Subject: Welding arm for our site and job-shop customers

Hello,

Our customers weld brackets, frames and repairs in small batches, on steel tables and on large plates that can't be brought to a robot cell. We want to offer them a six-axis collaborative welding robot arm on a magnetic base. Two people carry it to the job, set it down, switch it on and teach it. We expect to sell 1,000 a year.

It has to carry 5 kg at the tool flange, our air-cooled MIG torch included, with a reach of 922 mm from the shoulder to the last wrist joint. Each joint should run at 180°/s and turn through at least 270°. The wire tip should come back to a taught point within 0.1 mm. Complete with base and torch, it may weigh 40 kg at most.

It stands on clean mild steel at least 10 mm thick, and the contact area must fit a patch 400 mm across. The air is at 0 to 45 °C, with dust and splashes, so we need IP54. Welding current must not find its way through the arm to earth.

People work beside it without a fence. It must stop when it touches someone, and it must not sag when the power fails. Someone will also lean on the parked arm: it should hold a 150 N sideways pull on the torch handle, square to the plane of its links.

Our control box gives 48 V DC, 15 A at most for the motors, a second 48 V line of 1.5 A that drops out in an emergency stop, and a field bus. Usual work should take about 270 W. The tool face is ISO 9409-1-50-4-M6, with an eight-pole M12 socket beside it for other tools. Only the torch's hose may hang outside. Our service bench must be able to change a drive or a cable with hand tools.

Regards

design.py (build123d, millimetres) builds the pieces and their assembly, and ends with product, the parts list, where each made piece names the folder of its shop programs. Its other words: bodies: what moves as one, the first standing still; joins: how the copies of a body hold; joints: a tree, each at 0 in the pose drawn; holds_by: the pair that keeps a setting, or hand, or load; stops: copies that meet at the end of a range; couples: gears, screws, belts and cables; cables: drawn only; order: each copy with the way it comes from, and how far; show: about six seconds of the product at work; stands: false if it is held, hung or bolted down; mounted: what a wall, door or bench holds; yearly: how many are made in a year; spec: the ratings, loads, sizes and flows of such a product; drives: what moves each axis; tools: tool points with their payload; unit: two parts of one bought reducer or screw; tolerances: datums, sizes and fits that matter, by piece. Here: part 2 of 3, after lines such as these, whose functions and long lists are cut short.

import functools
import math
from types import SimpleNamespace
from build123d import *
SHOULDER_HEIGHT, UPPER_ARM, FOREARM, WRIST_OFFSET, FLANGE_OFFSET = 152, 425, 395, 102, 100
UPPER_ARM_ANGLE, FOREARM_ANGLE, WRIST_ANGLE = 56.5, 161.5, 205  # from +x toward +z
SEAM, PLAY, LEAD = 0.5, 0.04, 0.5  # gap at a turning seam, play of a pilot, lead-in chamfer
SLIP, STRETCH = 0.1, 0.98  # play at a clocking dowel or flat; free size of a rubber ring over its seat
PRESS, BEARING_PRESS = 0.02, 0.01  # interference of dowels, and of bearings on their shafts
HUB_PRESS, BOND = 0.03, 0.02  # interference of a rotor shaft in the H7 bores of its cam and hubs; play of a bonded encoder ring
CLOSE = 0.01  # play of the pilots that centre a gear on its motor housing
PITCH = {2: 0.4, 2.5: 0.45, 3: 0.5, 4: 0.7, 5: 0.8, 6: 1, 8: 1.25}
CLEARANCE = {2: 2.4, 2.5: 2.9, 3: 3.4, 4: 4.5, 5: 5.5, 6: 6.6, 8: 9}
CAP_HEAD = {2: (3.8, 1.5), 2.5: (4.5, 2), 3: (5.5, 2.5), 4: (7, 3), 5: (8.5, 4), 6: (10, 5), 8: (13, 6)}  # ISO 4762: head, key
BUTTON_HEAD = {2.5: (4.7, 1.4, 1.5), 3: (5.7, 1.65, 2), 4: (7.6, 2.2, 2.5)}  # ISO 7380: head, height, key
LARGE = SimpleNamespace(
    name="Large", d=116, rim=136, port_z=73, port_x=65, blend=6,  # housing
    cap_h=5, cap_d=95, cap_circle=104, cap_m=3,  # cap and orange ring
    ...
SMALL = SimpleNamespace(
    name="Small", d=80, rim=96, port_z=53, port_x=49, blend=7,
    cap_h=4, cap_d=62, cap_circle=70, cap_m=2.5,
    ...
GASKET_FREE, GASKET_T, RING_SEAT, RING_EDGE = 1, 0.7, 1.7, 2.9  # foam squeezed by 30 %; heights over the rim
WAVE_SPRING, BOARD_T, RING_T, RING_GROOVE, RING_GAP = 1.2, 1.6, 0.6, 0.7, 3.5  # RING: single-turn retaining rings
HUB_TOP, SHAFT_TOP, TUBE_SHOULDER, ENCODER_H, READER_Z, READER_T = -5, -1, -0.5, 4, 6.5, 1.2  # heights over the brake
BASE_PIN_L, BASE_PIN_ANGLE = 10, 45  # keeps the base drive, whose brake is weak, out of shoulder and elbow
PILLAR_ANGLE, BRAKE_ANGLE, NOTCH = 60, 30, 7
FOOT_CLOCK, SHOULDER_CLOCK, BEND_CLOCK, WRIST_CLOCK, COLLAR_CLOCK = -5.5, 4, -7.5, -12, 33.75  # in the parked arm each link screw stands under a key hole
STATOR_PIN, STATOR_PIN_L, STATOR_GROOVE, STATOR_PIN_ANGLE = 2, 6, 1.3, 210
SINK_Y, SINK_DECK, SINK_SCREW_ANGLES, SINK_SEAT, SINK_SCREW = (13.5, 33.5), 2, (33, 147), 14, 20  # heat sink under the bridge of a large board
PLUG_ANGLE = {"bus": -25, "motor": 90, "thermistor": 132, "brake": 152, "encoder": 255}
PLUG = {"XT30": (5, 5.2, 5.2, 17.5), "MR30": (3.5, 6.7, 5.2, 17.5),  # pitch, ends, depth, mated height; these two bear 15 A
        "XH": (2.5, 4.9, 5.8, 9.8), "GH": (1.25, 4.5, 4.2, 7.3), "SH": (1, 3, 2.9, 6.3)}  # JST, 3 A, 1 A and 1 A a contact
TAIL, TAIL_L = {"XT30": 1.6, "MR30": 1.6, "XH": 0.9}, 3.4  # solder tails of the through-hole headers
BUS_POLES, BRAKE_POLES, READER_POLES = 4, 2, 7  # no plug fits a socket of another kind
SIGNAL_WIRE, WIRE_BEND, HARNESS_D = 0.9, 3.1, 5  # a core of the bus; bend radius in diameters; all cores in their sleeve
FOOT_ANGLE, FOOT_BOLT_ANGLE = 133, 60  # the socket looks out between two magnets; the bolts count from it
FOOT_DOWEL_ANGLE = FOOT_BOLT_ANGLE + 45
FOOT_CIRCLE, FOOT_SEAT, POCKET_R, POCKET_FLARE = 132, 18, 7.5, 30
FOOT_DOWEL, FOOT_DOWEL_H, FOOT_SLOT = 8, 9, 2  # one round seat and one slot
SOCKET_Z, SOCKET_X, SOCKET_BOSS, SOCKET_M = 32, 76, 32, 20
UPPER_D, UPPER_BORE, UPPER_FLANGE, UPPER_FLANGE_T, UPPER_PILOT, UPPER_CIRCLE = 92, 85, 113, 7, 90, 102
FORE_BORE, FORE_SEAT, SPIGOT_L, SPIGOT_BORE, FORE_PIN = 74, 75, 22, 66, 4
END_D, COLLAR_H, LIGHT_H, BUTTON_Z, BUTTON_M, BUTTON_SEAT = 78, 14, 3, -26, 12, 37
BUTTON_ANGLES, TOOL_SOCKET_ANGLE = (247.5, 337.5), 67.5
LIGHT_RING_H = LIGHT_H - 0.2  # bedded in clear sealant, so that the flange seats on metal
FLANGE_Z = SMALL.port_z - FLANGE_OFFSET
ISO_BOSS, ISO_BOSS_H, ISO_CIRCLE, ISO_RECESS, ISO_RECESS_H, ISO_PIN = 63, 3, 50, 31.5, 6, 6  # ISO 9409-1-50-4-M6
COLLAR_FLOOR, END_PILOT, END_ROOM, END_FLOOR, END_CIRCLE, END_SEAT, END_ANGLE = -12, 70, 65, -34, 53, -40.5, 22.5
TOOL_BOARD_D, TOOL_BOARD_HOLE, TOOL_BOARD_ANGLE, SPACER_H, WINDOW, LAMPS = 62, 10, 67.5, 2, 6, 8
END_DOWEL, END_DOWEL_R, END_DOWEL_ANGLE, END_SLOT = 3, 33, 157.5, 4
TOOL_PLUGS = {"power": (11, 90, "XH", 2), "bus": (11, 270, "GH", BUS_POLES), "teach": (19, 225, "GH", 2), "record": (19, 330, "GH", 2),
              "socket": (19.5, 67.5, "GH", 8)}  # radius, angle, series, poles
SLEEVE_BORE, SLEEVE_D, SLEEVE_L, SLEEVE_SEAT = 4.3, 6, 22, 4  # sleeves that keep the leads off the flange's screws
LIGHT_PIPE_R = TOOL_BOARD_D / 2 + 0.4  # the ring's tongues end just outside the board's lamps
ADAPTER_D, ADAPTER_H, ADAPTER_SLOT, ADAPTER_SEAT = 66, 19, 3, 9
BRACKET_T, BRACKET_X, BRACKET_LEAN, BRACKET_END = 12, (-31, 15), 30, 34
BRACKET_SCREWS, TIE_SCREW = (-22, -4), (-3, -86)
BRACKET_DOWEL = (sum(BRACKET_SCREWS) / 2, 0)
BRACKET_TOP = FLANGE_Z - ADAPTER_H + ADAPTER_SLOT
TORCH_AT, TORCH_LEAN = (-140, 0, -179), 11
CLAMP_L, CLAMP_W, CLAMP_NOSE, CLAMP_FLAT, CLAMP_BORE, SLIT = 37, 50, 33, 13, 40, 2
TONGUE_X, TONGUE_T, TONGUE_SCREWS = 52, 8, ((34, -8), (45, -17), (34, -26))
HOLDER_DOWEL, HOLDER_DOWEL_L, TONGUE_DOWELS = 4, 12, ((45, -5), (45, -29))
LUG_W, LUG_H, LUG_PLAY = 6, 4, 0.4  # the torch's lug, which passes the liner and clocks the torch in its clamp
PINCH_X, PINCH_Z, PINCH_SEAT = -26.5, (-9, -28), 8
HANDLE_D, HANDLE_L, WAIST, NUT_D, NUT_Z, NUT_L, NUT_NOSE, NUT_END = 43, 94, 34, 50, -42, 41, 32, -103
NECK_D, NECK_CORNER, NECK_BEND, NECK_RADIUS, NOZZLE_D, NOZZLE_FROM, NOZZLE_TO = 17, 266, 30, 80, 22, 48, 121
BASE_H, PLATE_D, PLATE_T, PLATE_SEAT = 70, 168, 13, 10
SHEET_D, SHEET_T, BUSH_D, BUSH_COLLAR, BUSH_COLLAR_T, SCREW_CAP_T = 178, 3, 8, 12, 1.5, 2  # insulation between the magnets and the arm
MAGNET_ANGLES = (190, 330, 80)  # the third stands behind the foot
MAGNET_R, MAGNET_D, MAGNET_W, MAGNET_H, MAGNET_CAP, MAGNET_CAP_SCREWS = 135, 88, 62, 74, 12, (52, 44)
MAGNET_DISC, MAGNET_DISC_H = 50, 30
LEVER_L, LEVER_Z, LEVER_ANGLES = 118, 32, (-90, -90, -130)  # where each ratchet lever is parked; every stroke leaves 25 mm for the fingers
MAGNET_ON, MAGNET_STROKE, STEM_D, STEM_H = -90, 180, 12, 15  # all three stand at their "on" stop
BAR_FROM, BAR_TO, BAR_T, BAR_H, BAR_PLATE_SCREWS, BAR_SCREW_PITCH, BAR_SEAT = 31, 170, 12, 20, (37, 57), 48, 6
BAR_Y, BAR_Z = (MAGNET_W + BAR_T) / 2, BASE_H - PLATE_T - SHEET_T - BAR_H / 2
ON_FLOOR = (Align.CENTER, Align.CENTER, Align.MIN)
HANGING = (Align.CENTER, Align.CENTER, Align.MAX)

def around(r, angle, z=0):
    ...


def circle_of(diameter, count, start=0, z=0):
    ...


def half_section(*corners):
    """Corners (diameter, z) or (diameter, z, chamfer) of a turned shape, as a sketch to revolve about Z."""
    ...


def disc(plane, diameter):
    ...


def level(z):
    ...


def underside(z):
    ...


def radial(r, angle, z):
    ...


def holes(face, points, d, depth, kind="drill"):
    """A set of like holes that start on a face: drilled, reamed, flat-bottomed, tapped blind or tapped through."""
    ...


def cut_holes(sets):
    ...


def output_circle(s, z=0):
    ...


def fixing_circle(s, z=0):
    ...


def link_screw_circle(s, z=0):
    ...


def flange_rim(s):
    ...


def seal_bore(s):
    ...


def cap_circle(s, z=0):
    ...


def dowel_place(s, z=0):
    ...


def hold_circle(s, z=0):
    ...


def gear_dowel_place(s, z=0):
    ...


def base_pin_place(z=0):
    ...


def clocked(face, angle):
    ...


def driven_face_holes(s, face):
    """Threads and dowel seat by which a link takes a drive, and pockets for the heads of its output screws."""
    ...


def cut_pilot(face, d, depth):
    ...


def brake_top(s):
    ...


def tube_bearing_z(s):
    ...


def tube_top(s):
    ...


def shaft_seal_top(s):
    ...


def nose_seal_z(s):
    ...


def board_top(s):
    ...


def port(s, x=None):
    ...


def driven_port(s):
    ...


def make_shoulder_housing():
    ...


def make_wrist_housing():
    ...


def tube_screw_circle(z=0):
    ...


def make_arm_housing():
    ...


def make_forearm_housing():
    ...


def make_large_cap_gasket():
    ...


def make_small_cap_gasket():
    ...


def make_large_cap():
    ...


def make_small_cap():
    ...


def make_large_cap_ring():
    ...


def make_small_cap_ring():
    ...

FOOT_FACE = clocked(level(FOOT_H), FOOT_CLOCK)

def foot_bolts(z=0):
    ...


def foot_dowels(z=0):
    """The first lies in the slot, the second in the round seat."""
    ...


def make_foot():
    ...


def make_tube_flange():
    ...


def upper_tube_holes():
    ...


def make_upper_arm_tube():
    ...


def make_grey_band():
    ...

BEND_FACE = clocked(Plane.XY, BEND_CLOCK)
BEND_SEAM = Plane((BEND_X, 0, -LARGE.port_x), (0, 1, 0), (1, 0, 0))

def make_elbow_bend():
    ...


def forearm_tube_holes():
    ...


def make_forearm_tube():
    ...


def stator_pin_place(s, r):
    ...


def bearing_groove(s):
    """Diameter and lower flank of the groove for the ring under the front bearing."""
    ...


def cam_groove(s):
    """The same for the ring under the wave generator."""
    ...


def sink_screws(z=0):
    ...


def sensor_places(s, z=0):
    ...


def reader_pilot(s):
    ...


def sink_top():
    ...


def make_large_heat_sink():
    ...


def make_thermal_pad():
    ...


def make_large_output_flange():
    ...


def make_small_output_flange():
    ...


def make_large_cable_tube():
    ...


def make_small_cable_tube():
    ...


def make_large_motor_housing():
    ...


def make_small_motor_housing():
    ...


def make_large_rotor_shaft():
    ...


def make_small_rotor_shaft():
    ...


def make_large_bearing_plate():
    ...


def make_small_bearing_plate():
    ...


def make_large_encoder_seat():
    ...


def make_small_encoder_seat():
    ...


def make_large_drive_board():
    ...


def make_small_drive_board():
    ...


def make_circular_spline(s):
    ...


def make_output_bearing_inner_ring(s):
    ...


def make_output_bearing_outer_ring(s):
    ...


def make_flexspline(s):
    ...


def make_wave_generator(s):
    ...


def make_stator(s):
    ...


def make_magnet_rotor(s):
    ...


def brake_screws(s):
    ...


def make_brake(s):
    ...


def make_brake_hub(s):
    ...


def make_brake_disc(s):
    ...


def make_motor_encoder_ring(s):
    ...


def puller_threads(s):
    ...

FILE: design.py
def make_output_encoder_ring(s):
    z, bore, hub = brake_top(s), s.tube_bearing[0] - CLOSE + BOND, s.tube_bearing[0] + 4
    with BuildPart() as ring:  # slid on as far as the tube's shoulder and bonded with a removable retaining compound; drawn off by two M2 threads inside its track
        revolve(half_section((bore, z + TUBE_SHOULDER, 0.2), (hub, z + TUBE_SHOULDER), (hub, z + 2.3), (s.out_ring, z + 2.3), (s.out_ring, z + ENCODER_H), (bore, z + ENCODER_H)), Axis.Z)
        cut_holes([puller_threads(s)])
    return ring.part


def make_encoder_reader(s):
    z = brake_top(s) + READER_Z
    with BuildPart() as reader:
        revolve(half_section((reader_pilot(s), z), (s.brake_d, z), (s.brake_d, z + READER_T), (reader_pilot(s), z + READER_T)), Axis.Z)
        with Locations(*sensor_places(s, z)):
            Box(2.5, 2.5, READER_Z - ENCODER_H - LEAD, align=HANGING)  # the two sensor heads
        cut_holes([holes(level(z + READER_T), circle_of(s.brake_circle, 2), CLEARANCE[2.5], READER_T)])
    return reader.part


def make_lip_seal(held, lip, width):
    """Held on one diameter, with its lip on the other; drawn at its free size."""
    step = (lip - held) / 4
    with BuildPart() as seal:
        revolve(half_section((held, 0, 0.4), (held + 3 * step, 0), (lip, width - 1), (lip, width - 0.5), (held + 3.2 * step, width - 0.5), (held + 2.5 * step, 1),
                             (held + 2 * step, 1), (held + 2 * step, width), (held, width)), Axis.Z)
    return seal.part


def make_joint_seal(s):
    return make_lip_seal(s.flange_d - 0.8, seal_bore(s) + 0.4, s.seal_w)


def make_shaft_seal(shaft, seat, width):
    return make_lip_seal(seat / STRETCH, shaft - 0.3, width)


def make_grommet(s):
    collar = s.tube_bore + 2
    with BuildPart() as grommet:
        revolve(half_section((s.tube_bore - 2, 1, 0.4), (collar, 1), (collar, 0), (s.tube_bore / STRETCH, 0), (s.tube_bore / STRETCH, -5, 0.3), (s.tube_bore - 2, -5)), Axis.Z)
    return grommet.part


def make_cable_grip(s):
    seat, collar = s.tube_bore + 0.2, s.tube_bore + 2
    bore = round(math.sqrt((HARNESS_D - 0.2) ** 2 + seat ** 2 - s.tube_bore ** 2), 1)  # in the board's hole it closes to 0.2 under the harness's sleeve
    with BuildPart() as grip:  # closed round the threaded harness and pushed into the board, so that no twist reaches the plugs; its slit is left out
        revolve(half_section((bore, 1, 0.4), (collar, 1), (collar, 0), (seat, 0), (seat, -BOARD_T, 0.3), (bore, -BOARD_T, 0.4)), Axis.Z)
    return grip.part


def make_pillar(s):
    with BuildPart() as pillar:
        with BuildSketch():
            RegularPolygon(s.pillar_af / 2, 6, major_radius=False, rotation=30)
        extrude(amount=s.pillar)
        Cylinder(s.cap_m / 2, 5, align=HANGING)
        cut_holes([holes(level(s.pillar), [(0, 0)], s.cap_m, 7)])
    return pillar.part


def make_connector(series, poles):
    """A soldered board header and its keyed plug, as one piece"""
    pitch, ends, depth, height = PLUG[series]
    width = pitch * (poles - 1) + ends
    with BuildPart() as connector:
        Box(depth, width, 0.6 * height, align=ON_FLOOR)
        Box(depth - 1.6, width - 1.4, height, align=ON_FLOOR)
        with Locations((depth / 2 - 0.6, 0, 0)):
            Box(1.2, width / 3, 0.9 * height, align=ON_FLOOR)
        if series in TAIL:
            with GridLocations(0, pitch, 1, poles):
                Cylinder(TAIL[series] / 2, TAIL_L, align=HANGING)
    return connector.part


# ======== End section ========

COLLAR_FACE = clocked(Plane.XY, COLLAR_CLOCK)


def collar_holes():
    floor = underside(COLLAR_FLOOR)
    return [*driven_face_holes(SMALL, COLLAR_FACE), holes(floor, circle_of(END_CIRCLE, 4, -END_ANGLE), 4, 8, "tap"),
            holes(floor, circle_of(END_CIRCLE, 4, -TOOL_BOARD_ANGLE), 2.5, 6, "tap"), holes(floor, [around(END_DOWEL_R, -END_DOWEL_ANGLE)], END_DOWEL - PRESS, 6, "ream")]


def make_end_collar():
    with BuildPart() as collar:
        revolve(half_section((SMALL.pilot, 0, LEAD), (END_D, 0, LEAD), (END_D, -COLLAR_H), (END_PILOT, -COLLAR_H, 0.3), (END_PILOT, COLLAR_FLOOR), (SMALL.pilot, COLLAR_FLOOR)), Axis.Z)
        cut_holes(collar_holes())
    return collar.part


def make_light_ring():
    with BuildPart() as ring:
        revolve(half_section((END_PILOT + 0.3, 0), (END_D, 0), (END_D - 0.1, LIGHT_RING_H), (END_PILOT + 0.4, LIGHT_RING_H)), Axis.Z)
        with PolarLocations(LIGHT_PIPE_R, LAMPS):  # a tongue reaches through each window to its lamp
            Box(END_PILOT / 2 + 1 - LIGHT_PIPE_R, WINDOW - 0.6, LIGHT_RING_H, align=(Align.MIN, Align.CENTER, Align.MIN))
    return ring.part


def tool_flange_holes():
    face, screws = underside(FLANGE_Z), circle_of(END_CIRCLE, 4, -END_ANGLE)
    return [holes(face, circle_of(ISO_CIRCLE, 4, 45), 6, 9, "tap"), holes(face, [(ISO_CIRCLE / 2, 0)], ISO_PIN, 7, "ream"),
            holes(face, screws, CLEARANCE[4], END_FLOOR - FLANGE_Z), holes(face, screws, 7.6, END_SEAT - FLANGE_Z, "flat"),
            holes(level(END_FLOOR), circle_of(END_CIRCLE, 4, END_ANGLE), SLEEVE_D + SLIP, SLEEVE_SEAT, "flat")]


def make_tool_flange():
    light, step = -COLLAR_H - LIGHT_H, FLANGE_Z + ISO_BOSS_H
    with BuildPart() as flange:
        revolve(half_section((0, END_FLOOR), (END_ROOM, END_FLOOR), (END_ROOM, COLLAR_FLOOR), (END_PILOT - PLAY, COLLAR_FLOOR, LEAD), (END_PILOT - PLAY, light),
                             (END_D, light), (END_D, step, 1), (ISO_BOSS, step), (ISO_BOSS, FLANGE_Z, LEAD), (ISO_RECESS, FLANGE_Z, LEAD),
                             (ISO_RECESS, FLANGE_Z + ISO_RECESS_H), (0, FLANGE_Z + ISO_RECESS_H)), Axis.Z)
        with Locations((0, 0, light)), PolarLocations(END_PILOT / 2 - 1, LAMPS):
            Box(WINDOW, WINDOW, COLLAR_H, align=ON_FLOOR, mode=Mode.SUBTRACT)  # for the light ring's tongues
        with Locations((0, 0, COLLAR_FLOOR)), PolarLocations(END_DOWEL_R, 1, END_DOWEL_ANGLE):
            Box(WINDOW, END_DOWEL + PRESS, END_SLOT, align=HANGING, mode=Mode.SUBTRACT)  # takes the collar's dowel
        for angle in (*BUTTON_ANGLES, TOOL_SOCKET_ANGLE):
            seat = radial(BUTTON_SEAT, angle, BUTTON_Z)
            extrude(disc(seat, BUTTON_M + 2.5), 3, mode=Mode.SUBTRACT)
            extrude(disc(seat, BUTTON_M), -6, mode=Mode.SUBTRACT)  # M12 x 1
        cut_holes(tool_flange_holes())
    return flange.part


def make_tool_board():
    r, angle, series, poles = TOOL_PLUGS["power"]
    with BuildPart() as board:
        with BuildSketch():
            Circle(TOOL_BOARD_D / 2)
            Circle(TOOL_BOARD_HOLE / 2, mode=Mode.SUBTRACT)
            with PolarLocations(END_CIRCLE / 2, 4, -TOOL_BOARD_ANGLE):
                Circle(1.35, mode=Mode.SUBTRACT)
            with PolarLocations(END_CIRCLE / 2, 4, -END_ANGLE):
                Circle(2.5, mode=Mode.SUBTRACT)
            with PolarLocations(r, 1, -angle), GridLocations(0, PLUG[series][0], 1, poles):
                Circle(SMALL.pin_hole / 2, mode=Mode.SUBTRACT)
        extrude(amount=BOARD_T)
    return board.part


def make_button():
    with BuildPart() as button:
        revolve(half_section((0, 2.5), (9, 2.5, 0.4), (9, 1.5), (10, 1.5), (10, 2), (BUTTON_M + 2, 2, 0.4), (BUTTON_M + 2, 0), (BUTTON_M, 0), (BUTTON_M, -8), (0, -8)), Axis.Z)
    return button.part


def make_socket(thread, collar, proud, deep, poles):
    with BuildPart() as socket:
        revolve(half_section((0, proud - 2), (thread - 3, proud - 2), (thread - 3, proud), (thread, proud, LEAD), (thread, 3), (collar, 3, LEAD), (collar, 0),
                             (thread, 0), (thread, -deep), (0, -deep)), Axis.Z)
        cut_holes([holes(level(proud - 2), circle_of(thread / 2, poles), thread / 10, 4)])
    return socket.part


# ======== Torch holder ========

TORCH = Pos(TORCH_AT) * Rot(0, -TORCH_LEAN, 0)


def adapter_holes():
    bottom, spigot, bolts = underside(FLANGE_Z - ADAPTER_H), level(FLANGE_Z + 4), circle_of(ISO_CIRCLE, 4, 45)
    screws = [(x, 0) for x in BRACKET_SCREWS]
    return [holes(bottom, bolts, CLEARANCE[6], ADAPTER_H), holes(bottom, bolts, 11, ADAPTER_H - ADAPTER_SEAT, "flat"),
            holes(spigot, screws, CLEARANCE[6], ADAPTER_H + 4), holes(spigot, screws, 11, 11, "flat"),
            holes(level(FLANGE_Z), [(ISO_CIRCLE / 2, 0)], ISO_PIN - PRESS, 7, "ream"),
            holes(underside(BRACKET_TOP), [BRACKET_DOWEL], HOLDER_DOWEL, HOLDER_DOWEL_L / 2 + LEAD, "ream")]


def make_torch_adapter():
    with BuildPart() as adapter:
        revolve(half_section((0, FLANGE_Z + 4), (ISO_RECESS - PLAY, FLANGE_Z + 4, LEAD), (ISO_RECESS - PLAY, FLANGE_Z), (ADAPTER_D, FLANGE_Z, LEAD),
                             (ADAPTER_D, FLANGE_Z - ADAPTER_H, LEAD), (0, FLANGE_Z - ADAPTER_H)), Axis.Z)
        with Locations((0, 0, BRACKET_TOP)):
            Box(2 * ADAPTER_D, BRACKET_T + 0.2, ADAPTER_SLOT, align=HANGING, mode=Mode.SUBTRACT)
        cut_holes(adapter_holes())
    return adapter.part


def bracket_outline():
    """Corners (x, z): down from the adapter at the lean, then square to the torch."""
    torch, lean = Plane(TORCH), Vector(-math.sin(math.radians(BRACKET_LEAN)), 0, -math.cos(math.radians(BRACKET_LEAN)))
    sides = []
    for x, z in zip(BRACKET_X, (0, -BRACKET_END)):
        start, end = Vector(x, 0, BRACKET_TOP - ADAPTER_SLOT), torch.from_local_coords((CLAMP_W / 2 + LEAD, 0, z))
        knee = start + lean * ((end - start).dot(torch.z_dir) / lean.dot(torch.z_dir))
        sides.append([(x, BRACKET_TOP), *[(p.X, p.Z) for p in (start, knee, end)]])
    return sides[0] + sides[1][::-1]


def bracket_holes():
    screws, dowels = ([(TORCH * Pos(x, 0, z)).position for x, z in places] for places in (TONGUE_SCREWS, TONGUE_DOWELS))
    back, seat = behind(BRACKET_T / 2), (HOLDER_DOWEL - PRESS, HOLDER_DOWEL_L / 2 + LEAD, "ream")
    return [holes(level(BRACKET_TOP), [(x, 0) for x in BRACKET_SCREWS], 6, 13, "tap"), holes(level(BRACKET_TOP), [BRACKET_DOWEL], *seat),
            holes(back, [(p.X, -p.Z) for p in screws], 5, BRACKET_T, "tap through"), holes(back, [(TIE_SCREW[0], -TIE_SCREW[1])], 3, BRACKET_T, "tap through"),
            holes(back, [(p.X, -p.Z) for p in dowels], *seat)]


def make_torch_bracket():
    with BuildPart() as bracket:
        with BuildSketch(Plane.XZ):
            Polygon(*bracket_outline(), align=None)
        extrude(amount=BRACKET_T / 2, both=True)
        cut_holes(bracket_holes())
    return bracket.part


def clamp_outline():
    """Corners (x, y) of the faceted block and of the tongue that lies behind the bracket."""
    half, face, back = CLAMP_W / 2, BRACKET_T / 2, BRACKET_T / 2 + TONGUE_T
    return [(-CLAMP_NOSE, CLAMP_FLAT), (-CLAMP_NOSE, -CLAMP_FLAT), (-CLAMP_FLAT, -half), (CLAMP_FLAT, -half), (half, -back), (half, face),
            (TONGUE_X, face), (TONGUE_X, back), (half, back), (CLAMP_FLAT, half), (-CLAMP_FLAT, half)]


def behind(y):
    return Plane((0, y, 0), (1, 0, 0), (0, 1, 0))


def clamp_holes():
    pinch = [(PINCH_X, -z) for z in PINCH_Z]
    return [holes(behind(BRACKET_T / 2 + TONGUE_T), [(x, -z) for x, z in TONGUE_SCREWS], CLEARANCE[5], TONGUE_T),
            holes(behind(BRACKET_T / 2 + TONGUE_T), [(x, -z) for x, z in TONGUE_DOWELS], HOLDER_DOWEL + CLOSE, TONGUE_T, "ream through"),
            holes(behind(CLAMP_W / 2), pinch, 8, CLAMP_W / 2 - PINCH_SEAT, "flat"), holes(behind(PINCH_SEAT), pinch, CLEARANCE[4], PINCH_SEAT),
            holes(behind(-SLIT / 2), pinch, 4, 9, "tap")]


def make_torch_clamp():
    with BuildPart() as clamp:
        with BuildSketch() as outline:
            Polygon(*clamp_outline(), align=None)
            fillet(outline.vertices().sort_by_distance((CLAMP_W / 2, BRACKET_T / 2 + TONGUE_T))[0], 8)
            with Locations((-CLAMP_NOSE, 0)):
                Rectangle(CLAMP_NOSE, SLIT, mode=Mode.SUBTRACT)
        extrude(amount=-CLAMP_L)
        cut_pilot(Plane.XY, CLAMP_BORE, CLAMP_L)
        with Locations((0, CLAMP_BORE / 2, 0)):
            Box(LUG_W + PLAY, CLAMP_FLAT, LUG_H + LEAD, align=HANGING, mode=Mode.SUBTRACT)
        cut_holes(clamp_holes())
    return clamp.part


def make_insulating_liner():
    with BuildPart() as liner:  # keeps the welding current out of the arm
        revolve(half_section((WAIST + PLAY, 2, LEAD), (HANDLE_D, 2), (HANDLE_D, 0), (CLAMP_BORE - PLAY, 0), (CLAMP_BORE - PLAY, -CLAMP_L, LEAD), (WAIST + PLAY, -CLAMP_L)), Axis.Z)
        with Locations((-CLAMP_BORE / 2, 0, 2)):
            Box(CLAMP_FLAT, SLIT, CLAMP_L + 2, align=HANGING, mode=Mode.SUBTRACT)
        with Locations((0, CLAMP_BORE / 2, 2)):
            Box(LUG_W + LUG_PLAY, CLAMP_FLAT, LUG_H + LEAD + 2, align=HANGING, mode=Mode.SUBTRACT)
    return liner.part


# ======== Torch, bought ========

NOZZLE = Pos(0, 0, -NECK_CORNER) * Rot(0, -NECK_BEND, 0)


def make_torch_handle():
    with BuildPart() as handle:
        revolve(half_section((8, HANDLE_L), (HANDLE_D, HANDLE_L, 2), (HANDLE_D, 2), (WAIST, 2), (WAIST, NUT_Z), (30, NUT_Z), (30, NUT_Z - 20, 1), (8, NUT_Z - 20)), Axis.Z)
        with Locations((0, CLAMP_BORE / 2, 2)):
            Box(LUG_W, CLAMP_W - CLAMP_BORE - 2, LUG_H + 2, align=HANGING)
        with Locations(radial(HANDLE_D / 2, 235, 12).location):
            Cylinder(3, 3, mode=Mode.SUBTRACT)
            Cylinder(2.2, 3)
    return handle.part


def make_torch_nut():
    with BuildPart() as nut:
        revolve(half_section((30, NUT_Z), (NUT_D, NUT_Z, 3), (NUT_D - 1, NUT_Z - NUT_L, 3), (NUT_NOSE + 2, NUT_Z - NUT_L), (NUT_NOSE - 2, NUT_END, 1), (24.1, NUT_END),
                             (24.1, NUT_Z - 26), (30, NUT_Z - 26)), Axis.Z)
        with Locations((0, 0, NUT_Z - 14)), PolarLocations(NUT_D / 2 + 2, 10):
            Cylinder(4, NUT_L, align=HANGING, mode=Mode.SUBTRACT)
    return nut.part


def make_torch_neck():
    with BuildPart() as neck:
        with BuildLine() as path:
            FilletPolyline((0, 0, NUT_END - 39), (0, 0, -NECK_CORNER), (NOZZLE * Pos(0, 0, 14 - NOZZLE_FROM)).position, radius=NECK_RADIUS)
        with BuildSketch(level(NUT_END - 39)):
            Circle(NECK_D / 2)
            Circle(4, mode=Mode.SUBTRACT)
        sweep(path=path.line)
        revolve(half_section((8, NUT_Z - 20), (28, NUT_Z - 20), (28, NUT_Z - 26), (24, NUT_Z - 26), (24, NUT_END - 15, 1), (20, NUT_END - 15), (20, NUT_END - 17),
                             (22, NUT_END - 17), (22, NUT_END - 39, 1.5), (8, NUT_END - 39)), Axis.Z)
        revolve(NOZZLE * half_section((8, 14 - NOZZLE_FROM), (NOZZLE_D - 1, 14 - NOZZLE_FROM, 1.5), (NOZZLE_D - 1, -NOZZLE_FROM), (16, -NOZZLE_FROM), (16, -NOZZLE_FROM - 14),
                                      (11, -NOZZLE_FROM - 14), (11, 28 - NOZZLE_TO), (6, 28 - NOZZLE_TO), (6, -NOZZLE_FROM), (8, -NOZZLE_FROM)), Axis.Z.located(NOZZLE))
        with Locations(NOZZLE * Pos(0, 0, -NOZZLE_FROM - 24) * Rot(90, 0, 0)):
            Cylinder(1.5, 12, mode=Mode.SUBTRACT)  # gas ports of the diffuser
    return neck.part


def make_gas_nozzle():
    with BuildPart() as nozzle:
        revolve(half_section((16, -NOZZLE_FROM), (NOZZLE_D + 2, -NOZZLE_FROM, 1), (NOZZLE_D + 2, -NOZZLE_FROM - 14), (NOZZLE_D, -NOZZLE_FROM - 16), (NOZZLE_D, 36 - NOZZLE_TO),
                             (14, -NOZZLE_TO), (12, -NOZZLE_TO), (16, 24 - NOZZLE_TO)), Axis.Z)
    return nozzle.part


def make_contact_tip():
    z = 28 - NOZZLE_TO
    with BuildPart() as tip:
        revolve(half_section((1.2, z + 8), (6, z + 8, LEAD), (6, z), (8, z), (8, z - 18), (4, z - 29), (1.2, z - 29)), Axis.Z)
    return tip.part


# ======== Magnetic base ========

def bar_places():
    return [Rot(0, 0, angle) * Pos(0, side * BAR_Y, BAR_Z) * Rot(90 - 90 * side, 0, 0) for angle in MAGNET_ANGLES for side in (1, -1)]


def plate_screw_places():
    return [(Rot(0, 0, angle) * Pos(x, side * BAR_Y)).position for angle in MAGNET_ANGLES for side in (1, -1) for x in BAR_PLATE_SCREWS]


def base_plate_holes():
    return [holes(Plane.XY, circle_of(FOOT_CIRCLE, 4, FOOT_ANGLE + FOOT_BOLT_ANGLE), 8, PLATE_T, "tap through"), holes(Plane.XY, plate_screw_places(), BUSH_D + 0.5, PLATE_T),
            holes(Plane.XY, plate_screw_places(), BUSH_COLLAR + 0.5, PLATE_SEAT, "flat"),
            holes(Plane.XY, circle_of(FOOT_CIRCLE, 2, FOOT_ANGLE + FOOT_DOWEL_ANGLE), FOOT_DOWEL - PRESS, PLATE_T, "ream through")]


def make_base_plate():
    with BuildPart() as plate:
        revolve(half_section((0, 0), (PLATE_D, 0, 1), (PLATE_D, -PLATE_T, 1), (0, -PLATE_T)), Axis.Z)  # closes the foot from below
        cut_holes(base_plate_holes())
    return plate.part


def make_insulating_sheet():
    with BuildPart() as sheet:  # with bushes and caps it parts the welding return from the arm's earth; it juts out, for 9 of creepage
        with BuildSketch():
            Circle(SHEET_D / 2)
            with Locations(*plate_screw_places()):
                Circle((BUSH_D + 0.5) / 2, mode=Mode.SUBTRACT)
        extrude(amount=SHEET_T)
    return sheet.part


def make_insulating_bush():
    bore, end = 6.2, PLATE_SEAT - PLATE_T - SHEET_T + 1
    with BuildPart() as bush:  # reaches into the sheet
        revolve(half_section((bore, BUSH_COLLAR_T), (BUSH_COLLAR, BUSH_COLLAR_T), (BUSH_COLLAR, 0), (BUSH_D, 0), (BUSH_D, end, 0.3), (bore, end)), Axis.Z)
    return bush.part

def make_insulating_cap():
    head, height = CAP_HEAD[6][0] - 0.08, 6
    with BuildPart() as cover:  # pushed over a plate screw's head down to the bush
        revolve(half_section((head, 0, 0.3), (BUSH_COLLAR, 0), (BUSH_COLLAR, height + SCREW_CAP_T, LEAD), (0, height + SCREW_CAP_T), (0, height), (head, height)), Axis.Z)
    return cover.part


def base_bar_holes():
    side = [(MAGNET_R + x, 0) for x in (-BAR_SCREW_PITCH / 2, BAR_SCREW_PITCH / 2)]
    return [holes(level(BAR_H / 2), [(x, 0) for x in BAR_PLATE_SCREWS], 6, BAR_H, "tap through"),
            holes(behind(BAR_T / 2), side, CLEARANCE[6], BAR_T), holes(behind(BAR_T / 2), side, 11, BAR_SEAT, "flat")]


def make_base_bar():
    with BuildPart() as bar:
        with Locations(((BAR_FROM + BAR_TO) / 2, 0, 0)):
            Box(BAR_TO - BAR_FROM, BAR_T, BAR_H)
        cut_holes(base_bar_holes())
    return bar.part


def magnet_outline(z):
    with BuildSketch(level(z)) as outline:
        Circle(MAGNET_D / 2)
        Rectangle(2 * MAGNET_D, MAGNET_W, mode=Mode.INTERSECT)
        fillet([v for v in outline.vertices() if abs(v.Y) > 1], 6)
    return outline.sketch


def magnet_threads():
    side = [(x, 0) for x in (-BAR_SCREW_PITCH / 2, BAR_SCREW_PITCH / 2)]
    return [holes(Plane((0, y * MAGNET_W / 2, BAR_Z), (1, 0, 0), (0, y, 0)), side, 6, 12, "tap through") for y in (1, -1)] + [holes(level(MAGNET_H), magnet_cap_screws(), 4, 10, "tap through")]


def magnet_cap_screws(z=0):
    return [(x * MAGNET_CAP_SCREWS[0] / 2, y * MAGNET_CAP_SCREWS[1] / 2, z) for x in (1, -1) for y in (1, -1)]


def make_magnet_body():
    with BuildPart() as body:  # two pole shells round the fixed disc
        extrude(magnet_outline(0), MAGNET_H)
        with PolarLocations(MAGNET_D / 2, 2):
            Box(2, 2, MAGNET_H, align=ON_FLOOR, mode=Mode.SUBTRACT)
        cut_holes([holes(level(MAGNET_H), [(0, 0)], MAGNET_DISC + 0.1, MAGNET_DISC_H + 0.1), *magnet_threads()])
    return body.part


def make_magnet_cap():
    top = level(MAGNET_H + MAGNET_CAP)
    with BuildPart() as cover:
        extrude(magnet_outline(MAGNET_H), MAGNET_CAP)
        fillet(cover.edges().group_by(Axis.Z)[-1], 2)
        with BuildSketch(level(MAGNET_H)):
            SlotArc(Edge.make_circle(18, start_angle=MAGNET_ON, end_angle=MAGNET_ON + MAGNET_STROKE), 5.1)  # limit groove
        extrude(amount=4, mode=Mode.SUBTRACT)
        cut_holes([holes(top, [(0, 0)], STEM_D + 0.1, MAGNET_CAP), holes(top, magnet_cap_screws(), CLEARANCE[4], MAGNET_CAP), holes(top, magnet_cap_screws(), 7.6, 4)])
    return cover.part


def make_magnet_stem():
    z, top = MAGNET_H - 0.05, MAGNET_H + MAGNET_CAP + STEM_H
    with BuildPart() as stem:  # the turning disc with its stop pin
        revolve(half_section((0, z - MAGNET_DISC_H), (MAGNET_DISC, z - MAGNET_DISC_H), (MAGNET_DISC, z), (STEM_D, z), (STEM_D, top), (0, top)), Axis.Z)
        with Locations(around(18, MAGNET_ON, z)):
            Cylinder(2.5, 3.5, align=ON_FLOOR)
    return stem.part


def make_magnet_lever():
    top = MAGNET_H + MAGNET_CAP
    with BuildPart() as lever:  # ratchet head and grip
        revolve(half_section((0, top + STEM_H), (STEM_D, top + STEM_H), (STEM_D, top + 3), (19, top + 3, 1), (19, top + LEVER_Z - 10),
                             (26, top + LEVER_Z - 8, 1), (26, top + LEVER_Z + 9, 3), (12, top + LEVER_Z + 9), (12, top + LEVER_Z + 15, 2), (0, top + LEVER_Z + 15)), Axis.Z)
        grip = Pos(0, 0, top + LEVER_Z) * Rot(0, 90, 0)
        revolve(grip * half_section((0, 0), (12, 0), (12, 32), (19, 34), (20, LEVER_L, 3), (0, LEVER_L)), Axis.Z.located(grip))
    return lever.part


# ======== Standard parts ========

@functools.cache
def make_cap_screw(m, length):
    head, key = CAP_HEAD[m]
    with BuildPart() as screw:
        revolve(half_section((0, m), (head, m, m / 10), (head, 0), (m, 0), (m, -length, m / 10), (0, -length)), Axis.Z)
        with BuildSketch(level(m)):
            RegularPolygon(key / 2, 6, major_radius=False)
        extrude(amount=-0.55 * m, mode=Mode.SUBTRACT)
    return screw.part


@functools.cache
def make_button_screw(m, length):
    head, height, key = BUTTON_HEAD[m]
    with BuildPart() as screw:
        with BuildSketch(Plane.XZ):
            with BuildLine():
                Polyline((0.65 * key, height), (0, height), (0, -length), (m / 2, -length), (m / 2, 0), (head / 2, 0), (head / 2, 0.25))
                RadiusArc((0.65 * key, height), (head / 2, 0.25), head / 2)
            make_face()
        revolve(axis=Axis.Z)
        with BuildSketch(level(height)):
            RegularPolygon(key / 2, 6, major_radius=False)
        extrude(amount=-0.65 * height, mode=Mode.SUBTRACT)
    return screw.part


@functools.cache
def make_dowel(d, length):
    with BuildPart() as dowel:
        Cylinder(d / 2, length, align=ON_FLOOR)
        chamfer(dowel.edges().filter_by(GeomType.CIRCLE), d / 10)
    return dowel.part


def make_bearing_ring(width, seat, track):
    with BuildPart() as ring:
        revolve(half_section((seat, 0, 0.3), (seat, width, 0.3), (track, width), (track, width / 2 + 1.5), (track + width / 3, width / 2), (track, width / 2 - 1.5), (track, 0)), Axis.Z)
    return ring.part


def make_tube_bearing_ring(s, outer):
    bore, outside, width = s.tube_bearing
    track = (bore + outside) / 2 - 0.5
    return make_bearing_ring(width, outside, track + 0.1) if outer else make_bearing_ring(width, bore, track)


def make_ring(bore, outside, width):
    with BuildPart() as ring:
        with BuildSketch():
            Circle(outside / 2)
            Circle(bore / 2, mode=Mode.SUBTRACT)
        extrude(amount=width)
    return ring.part


def make_retaining_ring(bore, outside):
    with BuildPart() as ring:
        add(make_ring(bore, outside, RING_T))
        with Locations((bore / 2, 0, 0)):
            Box(bore, RING_GAP, RING_T, align=ON_FLOOR, mode=Mode.SUBTRACT)
    return ring.part


# ======== Where the links and joints stand ========

def heading(angle):
    return Vector(math.cos(math.radians(angle)), 0, math.sin(math.radians(angle)))


AWAY, UP = Vector(0, 1, 0), Vector(0, 0, 1)
SHOULDER = UP * (BASE_H + SHOULDER_HEIGHT)
ELBOW = SHOULDER + heading(UPPER_ARM_ANGLE) * UPPER_ARM
WRIST_1 = ELBOW + heading(FOREARM_ANGLE) * FOREARM
WRIST_2 = WRIST_1 - AWAY * WRIST_OFFSET
WRIST_3 = WRIST_2 + heading(WRIST_ANGLE) * WRIST_OFFSET
SIZES = [LARGE] * 3 + [SMALL] * 3
HOUSINGS = [Plane(SHOULDER - UP * LARGE.port_z, -AWAY, UP).location,
            Plane(SHOULDER - AWAY * LARGE.port_x, heading(UPPER_ARM_ANGLE), -AWAY).location,
            Plane(ELBOW - AWAY * LARGE.port_x, -heading(UPPER_ARM_ANGLE), -AWAY).location,
            Plane(WRIST_1 - AWAY * SMALL.port_z, -heading(FOREARM_ANGLE), AWAY).location,
            Plane(WRIST_2 + heading(WRIST_ANGLE) * SMALL.port_z, AWAY, -heading(WRIST_ANGLE)).location,
            Plane(WRIST_3 + heading(WRIST_ANGLE + 90) * SMALL.port_z, -heading(WRIST_ANGLE), -heading(WRIST_ANGLE + 90)).location]
FOOT = Pos(0, 0, BASE_H) * Rot(0, 0, FOOT_ANGLE)
BEND = Plane(HOUSINGS[2].position, heading(FOREARM_ANGLE), -AWAY).location
END = HOUSINGS[5]
OUTPUTS = [FOOT * FOOT_FACE.location, HOUSINGS[0] * driven_port(LARGE).location, BEND * BEND_FACE.location,
           HOUSINGS[4] * driven_port(SMALL).location, HOUSINGS[5] * driven_port(SMALL).location, END * COLLAR_FACE.location]
ARM_PORTS = [h * port(LARGE).location for h in HOUSINGS[1:3]]
UPPER_TUBE = ARM_PORTS[0] * Pos(0, 0, UPPER_FLANGE_T)
FORE_TUBE = BEND * BEND_SEAM.location
TOOL_BOARD = END * underside(COLLAR_FLOOR - SPACER_H).location
MAGNETS = [Rot(0, 0, angle) * Pos(MAGNET_R, 0, 0) for angle in MAGNET_ANGLES]
FLIP = Rot(180, 0, 0)


def plug_places(s):
    """Radius and angle of each connector on a drive board."""
    return {**{name: (s.plug_r, angle) for name, angle in PLUG_ANGLE.items()}, "thermistor": (s.board_d / 2 - 4.5, PLUG_ANGLE["thermistor"]),
            "power": s.inlet_place, "tube power": (s.inner_plug_r[0], 0), "tube bus": (s.inner_plug_r[1], 270)}


def on_board(s, *names):
    return [Rot(0, 0, plug_places(s)[n][1]) * Pos(plug_places(s)[n][0], 0, board_top(s)) for n in names]


def on_tool_board(*names):
    return [TOOL_BOARD * Rot(0, 0, -TOOL_PLUGS[n][1]) * Pos(TOOL_PLUGS[n][0], 0, BOARD_T) for n in names]


def in_joints(s, piece, *places, frames=HOUSINGS):
    """Copies of a piece at the given places in each joint of that size."""
    return [frame * Location(place) * piece for frame, size in zip(frames, SIZES) if size is s for place in places or [(0, 0, 0)]]


def on_outputs(s, piece, *places):
    return in_joints(s, piece, *places, frames=OUTPUTS)


if __name__ == "__main__":
    L, S = LARGE, SMALL
    arm_housing, wrist_housing, band, bar, button = make_arm_housing(), make_wrist_housing(), make_grey_band(), make_base_bar(), make_button()
    magnet, magnet_cap, stem, lever = make_magnet_body(), make_magnet_cap(), make_magnet_stem(), make_magnet_lever()
    screw_cap, sleeve = make_insulating_cap(), make_ring(SLEEVE_BORE, SLEEVE_D, SLEEVE_L)
    tube_flange, bush, holder_dowel = make_tube_flange(), make_insulating_bush(), make_dowel(HOLDER_DOWEL, HOLDER_DOWEL_L)
    assembly = Compound(children=[
        Pos(0, 0, BASE_H) * make_base_plate(),  # Base plate-1
        *[place * bar for place in bar_places()],  # Base bar
        Pos(0, 0, BASE_H - PLATE_T - SHEET_T) * make_insulating_sheet(),  # Insulating sheet-1
        *[Pos(p.X, p.Y, BASE_H - PLATE_SEAT) * bush for p in plate_screw_places()],  # Insulating bush
        *[Pos(p.X, p.Y, BASE_H - PLATE_SEAT + BUSH_COLLAR_T) * make_cap_screw(6, 20) for p in plate_screw_places()],  # Base plate screw
        *[Pos(p.X, p.Y, BASE_H - PLATE_SEAT + BUSH_COLLAR_T) * screw_cap for p in plate_screw_places()],  # Insulating cap
        *[place * magnet for place in MAGNETS],  # Magnet body
        *[place * magnet_cap for place in MAGNETS],  # Magnet cap
        *[place * stem for place in MAGNETS],  # Magnet stem
        *[place * Rot(0, 0, angle) * lever for place, angle in zip(MAGNETS, LEVER_ANGLES)],  # Magnet lever
        *[place * Pos(p) * make_cap_screw(4, 16) for place in MAGNETS for p in magnet_cap_screws(MAGNET_H + MAGNET_CAP - 4)],  # Magnet cap screw
        *[place * Pos(p.X, 0, 0) * behind(BAR_T / 2 - BAR_SEAT).location * make_cap_screw(6, 16) for place in bar_places() for p in base_bar_holes()[1].at],  # Bar screw
        *[FOOT * Pos(p) * make_dowel(FOOT_DOWEL, 20) for p in foot_dowels(-PLATE_T)],  # Foot dowel
        FOOT * make_foot(),  # Foot-1
        *[FOOT * Pos(p) * make_cap_screw(8, 30) for p in foot_bolts(FOOT_SEAT)],  # Foot bolt
        FOOT * radial(SOCKET_X, 0, SOCKET_Z).location * make_socket(SOCKET_M, 26, 14, 14, 6),  # Base socket-1
        HOUSINGS[0] * make_shoulder_housing(),  # Shoulder housing-1
        *[place * arm_housing for place in HOUSINGS[1:3]],  # Arm housing
        *[place * tube_flange for place in ARM_PORTS],  # Tube flange
        UPPER_TUBE * make_upper_arm_tube(),  # Upper arm tube-1
        *[UPPER_TUBE * Plane(h.at[0], z_dir=-h.up).location * make_dowel(FORE_PIN, 8) for h in upper_tube_holes()],  # Upper arm pin
        *[place * Pos(0, -UPPER_CIRCLE / 2, -5) * make_dowel(4, 12) for place in ARM_PORTS],  # Tube dowel
        *[place * Pos(p) * make_cap_screw(4, 14) for place in ARM_PORTS for p in tube_screw_circle(UPPER_FLANGE_T)],  # Tube screw
        *[place * band for place in ARM_PORTS],  # Grey band
        BEND * make_elbow_bend(),  # Elbow bend-1
        FORE_TUBE * make_forearm_tube(),  # Forearm tube-1
        *[FORE_TUBE * Plane(h.at[0], z_dir=-h.up).location * make_dowel(FORE_PIN, 8) for h in forearm_tube_holes()],  # Forearm pin
        HOUSINGS[3] * make_forearm_housing(),  # Forearm housing-1
        *[place * wrist_housing for place in HOUSINGS[4:]],  # Wrist housing
        *on_outputs(L, make_dowel(L.m, 4 * L.m), *dowel_place(L, 2 - L.thread)),  # Large output dowel
        *on_outputs(L, make_large_output_flange()),  # Large output flange
        *on_outputs(L, make_large_cable_tube()),  # Large cable tube
        *on_outputs(L, make_grommet(L), Pos(0, 0, -L.hub_l) * FLIP, (0, 0, tube_top(L))),  # Large grommet
        *in_joints(L, make_cable_grip(L), (0, 0, board_top(L))),  # Large cable grip
        *on_outputs(L, make_joint_seal(L), Pos(0, 0, flange_rim(L)) * FLIP),  # Large joint seal
        *on_outputs(L, make_shaft_seal(*L.nose_seal), (0, 0, nose_seal_z(L))),  # Large nose seal
        *on_outputs(L, make_circular_spline(L)),  # Large circular spline
        *on_outputs(L, make_output_bearing_inner_ring(L)),  # Large output bearing inner ring
        *in_joints(L, make_output_bearing_outer_ring(L)),  # Large output bearing outer ring
        *on_outputs(L, make_cap_screw(L.m, L.gear_screw), *[Pos(p) * FLIP for p in output_circle(L)]),  # Large output screw
        *on_outputs(L, make_cap_screw(L.m, L.link_screw), *link_screw_circle(L, flange_rim(L))),  # Large link screw
        *in_joints(L, make_dowel(L.m, L.gear_dowel), *gear_dowel_place(L, L.race_top - 6)),  # Large gear dowel
        *in_joints(L, make_flexspline(L)),  # Large flexspline
        *in_joints(L, make_wave_generator(L)),  # Large wave generator
        *in_joints(L, make_retaining_ring(cam_groove(L)[0], L.shaft_end + 2.4), (0, 0, cam_groove(L)[1])),  # Large shaft retaining ring
        *in_joints(L, make_large_motor_housing()),  # Large motor housing
        *in_joints(L, make_cap_screw(L.hold_m, L.hold_screw), *hold_circle(L, L.mount_top)),  # Large holding screw
        *in_joints(L, make_retaining_ring(L.bearing[1] - 3.4, bearing_groove(L)[0]), (0, 0, bearing_groove(L)[1])),  # Large bore retaining ring
        *in_joints(L, make_shaft_seal(*L.shaft_seal), Pos(0, 0, shaft_seal_top(L)) * FLIP),  # Large shaft seal
        *in_joints(L, make_stator(L)),  # Large stator
        *in_joints(L, make_dowel(STATOR_PIN, STATOR_PIN_L), stator_pin_place(L, L.stator / 2 - STATOR_GROOVE)),  # Large stator pin
        *in_joints(L, make_magnet_rotor(L)),  # Large rotor
        *in_joints(L, make_large_rotor_shaft()),  # Large rotor shaft
        *in_joints(L, make_bearing_ring(L.bearing[2], L.bearing[0], L.inner_ring), (0, 0, L.front_z), (0, 0, L.rear_z)),  # Large shaft bearing inner ring
        *in_joints(L, make_bearing_ring(L.bearing[2], L.bearing[1], L.inner_ring + 0.1), (0, 0, L.front_z), (0, 0, L.rear_z)),  # Large shaft bearing outer ring
        *in_joints(L, make_ring(L.bearing[1] - 5, L.bearing[1] - 1, WAVE_SPRING), (0, 0, L.rear_z + L.bearing[2])),  # Large wave spring
        *in_joints(L, make_large_bearing_plate()),  # Large bearing plate
        *in_joints(L, make_cap_screw(L.cap_m, L.plate_screw), *circle_of(L.plate_circle, 3, 0, L.plate_top)),  # Large plate screw
        HOUSINGS[0] * Pos(base_pin_place(L.brim_top + LEAD)[0]) * make_dowel(L.m, BASE_PIN_L),  # Base drive pin-1
        HOUSINGS[0] * make_brake(L),  # Base brake-1
        HOUSINGS[0] * make_brake_disc(L),  # Base brake disc-1
        HOUSINGS[0] * make_brake_hub(L),  # Base brake hub-1
        *in_joints(L, make_brake(L))[1:],  # Large brake
        *in_joints(L, make_brake_disc(L))[1:],  # Large brake disc
        *in_joints(L, make_brake_hub(L))[1:],  # Large brake hub
        *in_joints(L, make_cap_screw(L.cap_m, L.brake_screw), *brake_screws(L)),  # Large brake screw
        *in_joints(L, make_motor_encoder_ring(L)),  # Large motor encoder ring
        *on_outputs(L, make_output_encoder_ring(L)),  # Large output encoder ring
        *in_joints(L, make_large_encoder_seat()),  # Large encoder seat
        *on_outputs(L, make_tube_bearing_ring(L, False), (0, 0, tube_bearing_z(L))),  # Large tube bearing inner ring
        *in_joints(L, make_tube_bearing_ring(L, True), (0, 0, tube_bearing_z(L))),  # Large tube bearing outer ring
        *in_joints(L, make_encoder_reader(L)),  # Large encoder reader
        *in_joints(L, make_button_screw(2.5, 12), *circle_of(L.brake_circle, 2, 0, brake_top(L) + READER_Z + READER_T)),  # Large reader screw
        *in_joints(L, make_pillar(L), *circle_of(L.plate_circle, 3, PILLAR_ANGLE, L.plate_top)),  # Large pillar
        *in_joints(L, make_large_heat_sink()),  # Large heat sink
        *in_joints(L, make_cap_screw(L.cap_m, SINK_SCREW), *sink_screws(L.plate_top + SINK_SEAT)),  # Large sink screw
        *in_joints(L, make_thermal_pad(), (0, sum(SINK_Y) / 2, sink_top())),  # Large thermal pad
        *in_joints(L, make_large_drive_board(), (0, 0, L.plate_top + L.pillar)),  # Large drive board
        *in_joints(L, make_button_screw(L.cap_m, 6), *circle_of(L.plate_circle, 3, PILLAR_ANGLE, board_top(L))),  # Large board screw
        *in_joints(L, make_connector(L.supply_plug, L.supply_poles), *on_board(L, "power", "tube power")),  # Large power connector
        *in_joints(L, make_connector(L.motor_plug, 3), *on_board(L, "motor")),  # Large phase connector
        *in_joints(L, make_connector("GH", BUS_POLES), *on_board(L, "bus", "tube bus")),  # Large signal connector
        *in_joints(L, make_connector("GH", BRAKE_POLES), *on_board(L, "brake")),  # Large brake connector
        *in_joints(L, make_connector("GH", READER_POLES), *on_board(L, "encoder")),  # Large reader connector
        *in_joints(L, make_connector("SH", 2), *on_board(L, "thermistor")),  # Large thermistor connector
        *in_joints(L, make_cap_screw(L.m, L.gear_screw), *fixing_circle(L, L.mount_top + L.web)),  # Large housing screw
        *in_joints(L, make_large_cap_gasket(), (0, 0, L.rim)),  # Large cap gasket
        *in_joints(L, make_large_cap(), (0, 0, L.rim)),  # Large cap
        *in_joints(L, make_large_cap_ring(), (0, 0, L.rim)),  # Large cap ring
        *in_joints(L, make_button_screw(L.cap_m, 8), *cap_circle(L, L.rim + RING_EDGE)),  # Large cap screw
        *on_outputs(S, make_dowel(S.m, 4 * S.m), *dowel_place(S, 2 - S.thread)),  # Small output dowel
        *on_outputs(S, make_small_output_flange()),  # Small output flange
        *on_outputs(S, make_small_cable_tube()),  # Small cable tube
        *on_outputs(S, make_grommet(S), Pos(0, 0, -S.hub_l) * FLIP, (0, 0, tube_top(S))),  # Small grommet
        *in_joints(S, make_cable_grip(S), (0, 0, board_top(S))),  # Small cable grip
        *on_outputs(S, make_joint_seal(S), Pos(0, 0, flange_rim(S)) * FLIP),  # Small joint seal
        *on_outputs(S, make_shaft_seal(*S.nose_seal), (0, 0, nose_seal_z(S))),  # Small nose seal
        *on_outputs(S, make_circular_spline(S)),  # Small circular spline
        *on_outputs(S, make_output_bearing_inner_ring(S)),  # Small output bearing inner ring
        *in_joints(S, make_output_bearing_outer_ring(S)),  # Small output bearing outer ring
        *on_outputs(S, make_cap_screw(S.m, S.gear_screw), *[Pos(p) * FLIP for p in output_circle(S)]),  # Small output screw
        *on_outputs(S, make_cap_screw(S.m, S.link_screw), *link_screw_circle(S, flange_rim(S))),  # Small link screw
        *in_joints(S, make_dowel(S.m, S.gear_dowel), *gear_dowel_place(S, S.race_top - 6)),  # Small gear dowel
        *in_joints(S, make_flexspline(S)),  # Small flexspline
        *in_joints(S, make_wave_generator(S)),  # Small wave generator
        *in_joints(S, make_retaining_ring(cam_groove(S)[0], S.shaft_end + 2.4), (0, 0, cam_groove(S)[1])),  # Small shaft retaining ring
        *in_joints(S, make_small_motor_housing()),  # Small motor housing
        *in_joints(S, make_cap_screw(S.hold_m, S.hold_screw), *hold_circle(S, S.mount_top)),  # Small holding screw
        *in_joints(S, make_retaining_ring(S.bearing[1] - 3.4, bearing_groove(S)[0]), (0, 0, bearing_groove(S)[1])),  # Small bore retaining ring
        *in_joints(S, make_shaft_seal(*S.shaft_seal), Pos(0, 0, shaft_seal_top(S)) * FLIP),  # Small shaft seal
        *in_joints(S, make_stator(S)),  # Small stator
        *in_joints(S, make_dowel(STATOR_PIN, STATOR_PIN_L), stator_pin_place(S, S.stator / 2 - STATOR_GROOVE)),  # Small stator pin
        *in_joints(S, make_magnet_rotor(S)),  # Small rotor
        *in_joints(S, make_small_rotor_shaft()),  # Small rotor shaft
        *in_joints(S, make_bearing_ring(S.bearing[2], S.bearing[0], S.inner_ring), (0, 0, S.front_z), (0, 0, S.rear_z)),  # Small shaft bearing inner ring
        *in_joints(S, make_bearing_ring(S.bearing[2], S.bearing[1], S.inner_ring + 0.1), (0, 0, S.front_z), (0, 0, S.rear_z)),  # Small shaft bearing outer ring
        *in_joints(S, make_ring(S.bearing[1] - 5, S.bearing[1] - 1, WAVE_SPRING), (0, 0, S.rear_z + S.bearing[2])),  # Small wave spring
        *in_joints(S, make_small_bearing_plate()),  # Small bearing plate
        *in_joints(S, make_cap_screw(S.cap_m, S.plate_screw), *circle_of(S.plate_circle, 3, 0, S.plate_top)),  # Small plate screw
        *in_joints(S, make_brake(S)),  # Small brake
        *in_joints(S, make_brake_disc(S)),  # Small brake disc
        *in_joints(S, make_brake_hub(S)),  # Small brake hub
        *in_joints(S, make_cap_screw(S.cap_m, S.brake_screw), *brake_screws(S)),  # Small brake screw
        *in_joints(S, make_motor_encoder_ring(S)),  # Small motor encoder ring
        *on_outputs(S, make_output_encoder_ring(S)),  # Small output encoder ring
        *in_joints(S, make_small_encoder_seat()),  # Small encoder seat
        *on_outputs(S, make_tube_bearing_ring(S, False), (0, 0, tube_bearing_z(S))),  # Small tube bearing inner ring
        *in_joints(S, make_tube_bearing_ring(S, True), (0, 0, tube_bearing_z(S))),  # Small tube bearing outer ring
        *in_joints(S, make_encoder_reader(S)),  # Small encoder reader
        *in_joints(S, make_button_screw(2.5, 12), *circle_of(S.brake_circle, 2, 0, brake_top(S) + READER_Z + READER_T)),  # Small reader screw
        *in_joints(S, make_pillar(S), *circle_of(S.plate_circle, 3, PILLAR_ANGLE, S.plate_top)),  # Small pillar
        *in_joints(S, make_small_drive_board(), (0, 0, S.plate_top + S.pillar)),  # Small drive board
        *in_joints(S, make_button_screw(S.cap_m, 6), *circle_of(S.plate_circle, 3, PILLAR_ANGLE, board_top(S))),  # Small board screw
        *in_joints(S, make_connector(S.supply_plug, S.inlet_poles), *on_board(S, "power")),  # Small inlet connector
        *in_joints(S, make_connector(S.supply_plug, S.supply_poles), *on_board(S, "tube power")),  # Small power connector
        *in_joints(S, make_connector(S.motor_plug, 3), *on_board(S, "motor")),  # Small phase connector
        *in_joints(S, make_connector("GH", BUS_POLES), *on_board(S, "bus", "tube bus")),  # Small signal connector
        *in_joints(S, make_connector("GH", BRAKE_POLES), *on_board(S, "brake")),  # Small brake connector
        *in_joints(S, make_connector("GH", READER_POLES), *on_board(S, "encoder")),  # Small reader connector
        *in_joints(S, make_connector("SH", 2), *on_board(S, "thermistor")),  # Small thermistor connector
        *in_joints(S, make_cap_screw(S.m, S.gear_screw), *fixing_circle(S, S.mount_top + S.web)),  # Small housing screw
        *in_joints(S, make_small_cap_gasket(), (0, 0, S.rim)),  # Small cap gasket
        *in_joints(S, make_small_cap(), (0, 0, S.rim)),  # Small cap
        *in_joints(S, make_small_cap_ring(), (0, 0, S.rim)),  # Small cap ring
        *in_joints(S, make_button_screw(S.cap_m, 8), *cap_circle(S, S.rim + RING_EDGE)),  # Small cap screw
        END * make_end_collar(),  # End collar-1
        END * Pos(around(END_DOWEL_R, END_DOWEL_ANGLE, COLLAR_FLOOR - 3)) * make_dowel(END_DOWEL, 8),  # End dowel-1
        END * Pos(0, 0, -COLLAR_H - LIGHT_H) * make_light_ring(),  # Light ring-1
        END * make_tool_flange(),  # Tool flange-1
        *[END * Pos(p) * sleeve for p in circle_of(END_CIRCLE, 4, END_ANGLE, END_FLOOR - SLEEVE_SEAT)],  # Guard sleeve
        *[END * Pos(p) * FLIP * make_cap_screw(4, 35) for p in circle_of(END_CIRCLE, 4, END_ANGLE, END_SEAT)],  # End screw
        *[END * Pos(p) * make_ring(2.7, 5, SPACER_H) for p in circle_of(END_CIRCLE, 4, TOOL_BOARD_ANGLE, COLLAR_FLOOR - SPACER_H)],  # Board spacer
        TOOL_BOARD * make_tool_board(),  # Tool board-1
        *[TOOL_BOARD * Pos(p) * make_button_screw(2.5, 8) for p in circle_of(END_CIRCLE, 4, -TOOL_BOARD_ANGLE, BOARD_T)],  # Tool board screw
        *[place * make_connector(*TOOL_PLUGS["teach"][2:]) for place in on_tool_board("teach", "record")],  # Tool board connector
        on_tool_board("power")[0] * make_connector(*TOOL_PLUGS["power"][2:]),  # Tool power connector-1
        on_tool_board("bus")[0] * make_connector(*TOOL_PLUGS["bus"][2:]),  # Tool bus connector-1
        on_tool_board("socket")[0] * make_connector(*TOOL_PLUGS["socket"][2:]),  # Tool signal connector-1
        *[END * radial(BUTTON_SEAT, angle, BUTTON_Z).location * button for angle in BUTTON_ANGLES],  # Teach button
        END * radial(BUTTON_SEAT, TOOL_SOCKET_ANGLE, BUTTON_Z).location * make_socket(BUTTON_M, BUTTON_M + 2, 11, 8, 8),  # Tool socket-1
        END * Pos(ISO_CIRCLE / 2, 0, FLANGE_Z - 6) * make_dowel(ISO_PIN, 12),  # Adapter dowel-1
        END * make_torch_adapter(),  # Torch adapter-1
        *[END * Pos(p) * FLIP * make_cap_screw(6, 16) for p in circle_of(ISO_CIRCLE, 4, 45, FLANGE_Z - ADAPTER_SEAT)],  # Adapter screw
        END * make_torch_bracket(),  # Torch bracket-1
        END * Pos(*BRACKET_DOWEL, BRACKET_TOP - HOLDER_DOWEL_L / 2) * holder_dowel,  # Bracket dowel-1
        *[END * TORCH * behind((BRACKET_T - HOLDER_DOWEL_L) / 2).location * Pos(x, -z) * holder_dowel for x, z in TONGUE_DOWELS],  # Tongue dowel
        *[END * Pos(x, 0, FLANGE_Z - 7) * make_cap_screw(6, 20) for x in BRACKET_SCREWS],  # Bracket screw
        END * Plane.XZ.offset(BRACKET_T / 2).location * Pos(TIE_SCREW) * make_button_screw(3, 8),  # Tie screw-1
        END * TORCH * make_torch_clamp(),  # Torch clamp-1
        *[END * TORCH * behind(BRACKET_T / 2 + TONGUE_T).location * Pos(x, -z) * make_cap_screw(5, 20) for x, z in TONGUE_SCREWS],  # Tongue screw
        *[END * TORCH * behind(PINCH_SEAT).location * Pos(PINCH_X, -z) * make_cap_screw(4, 16) for z in PINCH_Z],  # Pinch screw
        END * TORCH * make_insulating_liner(),  # Insulating liner-1
        END * TORCH * make_torch_handle(),  # Torch handle-1
        END * TORCH * make_torch_nut(),  # Torch nut-1
        END * TORCH * make_torch_neck(),  # Torch neck-1
        END * TORCH * NOZZLE * make_contact_tip(),  # Contact tip-1
        END * TORCH * NOZZLE * make_gas_nozzle(),  # Gas nozzle-1
    ])


# ======== The product: pieces, bodies, joins, order, cables ========

WHITE, ORANGE, BLACK = "#d3d6d0 paint", "#d2481e plastic", "black plastic"
CAST, BAR = "aluminium A356", "aluminium 6061-T6"  # the foundry delivers the castings in temper T6
AXES = ["base", "shoulder", "elbow", "wrist 1", "wrist 2", "wrist 3"]
LINKS = ["stand", "shoulder link", "upper arm", "forearm", "wrist 1 link", "wrist 2 link", "end section"]
HOUSING_LINK, OUTPUT_LINK = [LINKS[k] for k in (1, 2, 2, 3, 4, 5)], [LINKS[k] for k in (0, 1, 3, 4, 5, 6)]
HALF_RANGE = [175, 175, 160, 175, 175, 175]
MID_RANGE = [0, 90 - UPPER_ARM_ANGLE, UPPER_ARM_ANGLE - FOREARM_ANGLE, WRIST_ANGLE - FOREARM_ANGLE, -90, 0]  # the arm stretched upright
# Lasting torque at 101 : 1 and 70 % efficiency: the large motor gives 141 N m and its gear bears 140; the small ones 21 and 14.
RATING = {"Large": SimpleNamespace(rated=125, peak=150, motor="2 N m 635 W", brake="2 N m 48 V 10 W", grams=(300, 390, 530, 130, 170, 540, 400, 310, 30, 9)),
          "Small": SimpleNamespace(rated=14, peak=28, motor="0.3 N m 95 W", brake="0.4 N m 48 V 5 W", grams=(50, 85, 120, 45, 35, 125, 32, 105, 9, 5))}


def made(name, material, finish):
    return {name: {"folder": name.lower().replace(" ", "_"), "material": material, "finish": finish}}


def bought(name, what, finish=None, material=None, grams=None, threads=None, flexible=False):
    facts = {"bought": what, "finish": finish, "material": material, "grams": grams, "threads": threads, "flexible": flexible}
    return {name: {key: value for key, value in facts.items() if value}}


def thread(male, d, pitch, z0, z1, place=Location()):
    return {"male": male, "d": d, "pitch": pitch, "from": (place * Pos(0, 0, z0)).position, "to": (place * Pos(0, 0, z1)).position}


def tapped(*sets):
    return [{"male": False, "d": h.d, "pitch": PITCH[h.d], "from": p, "to": p - h.up * h.depth} for h in sets for p in h.at]
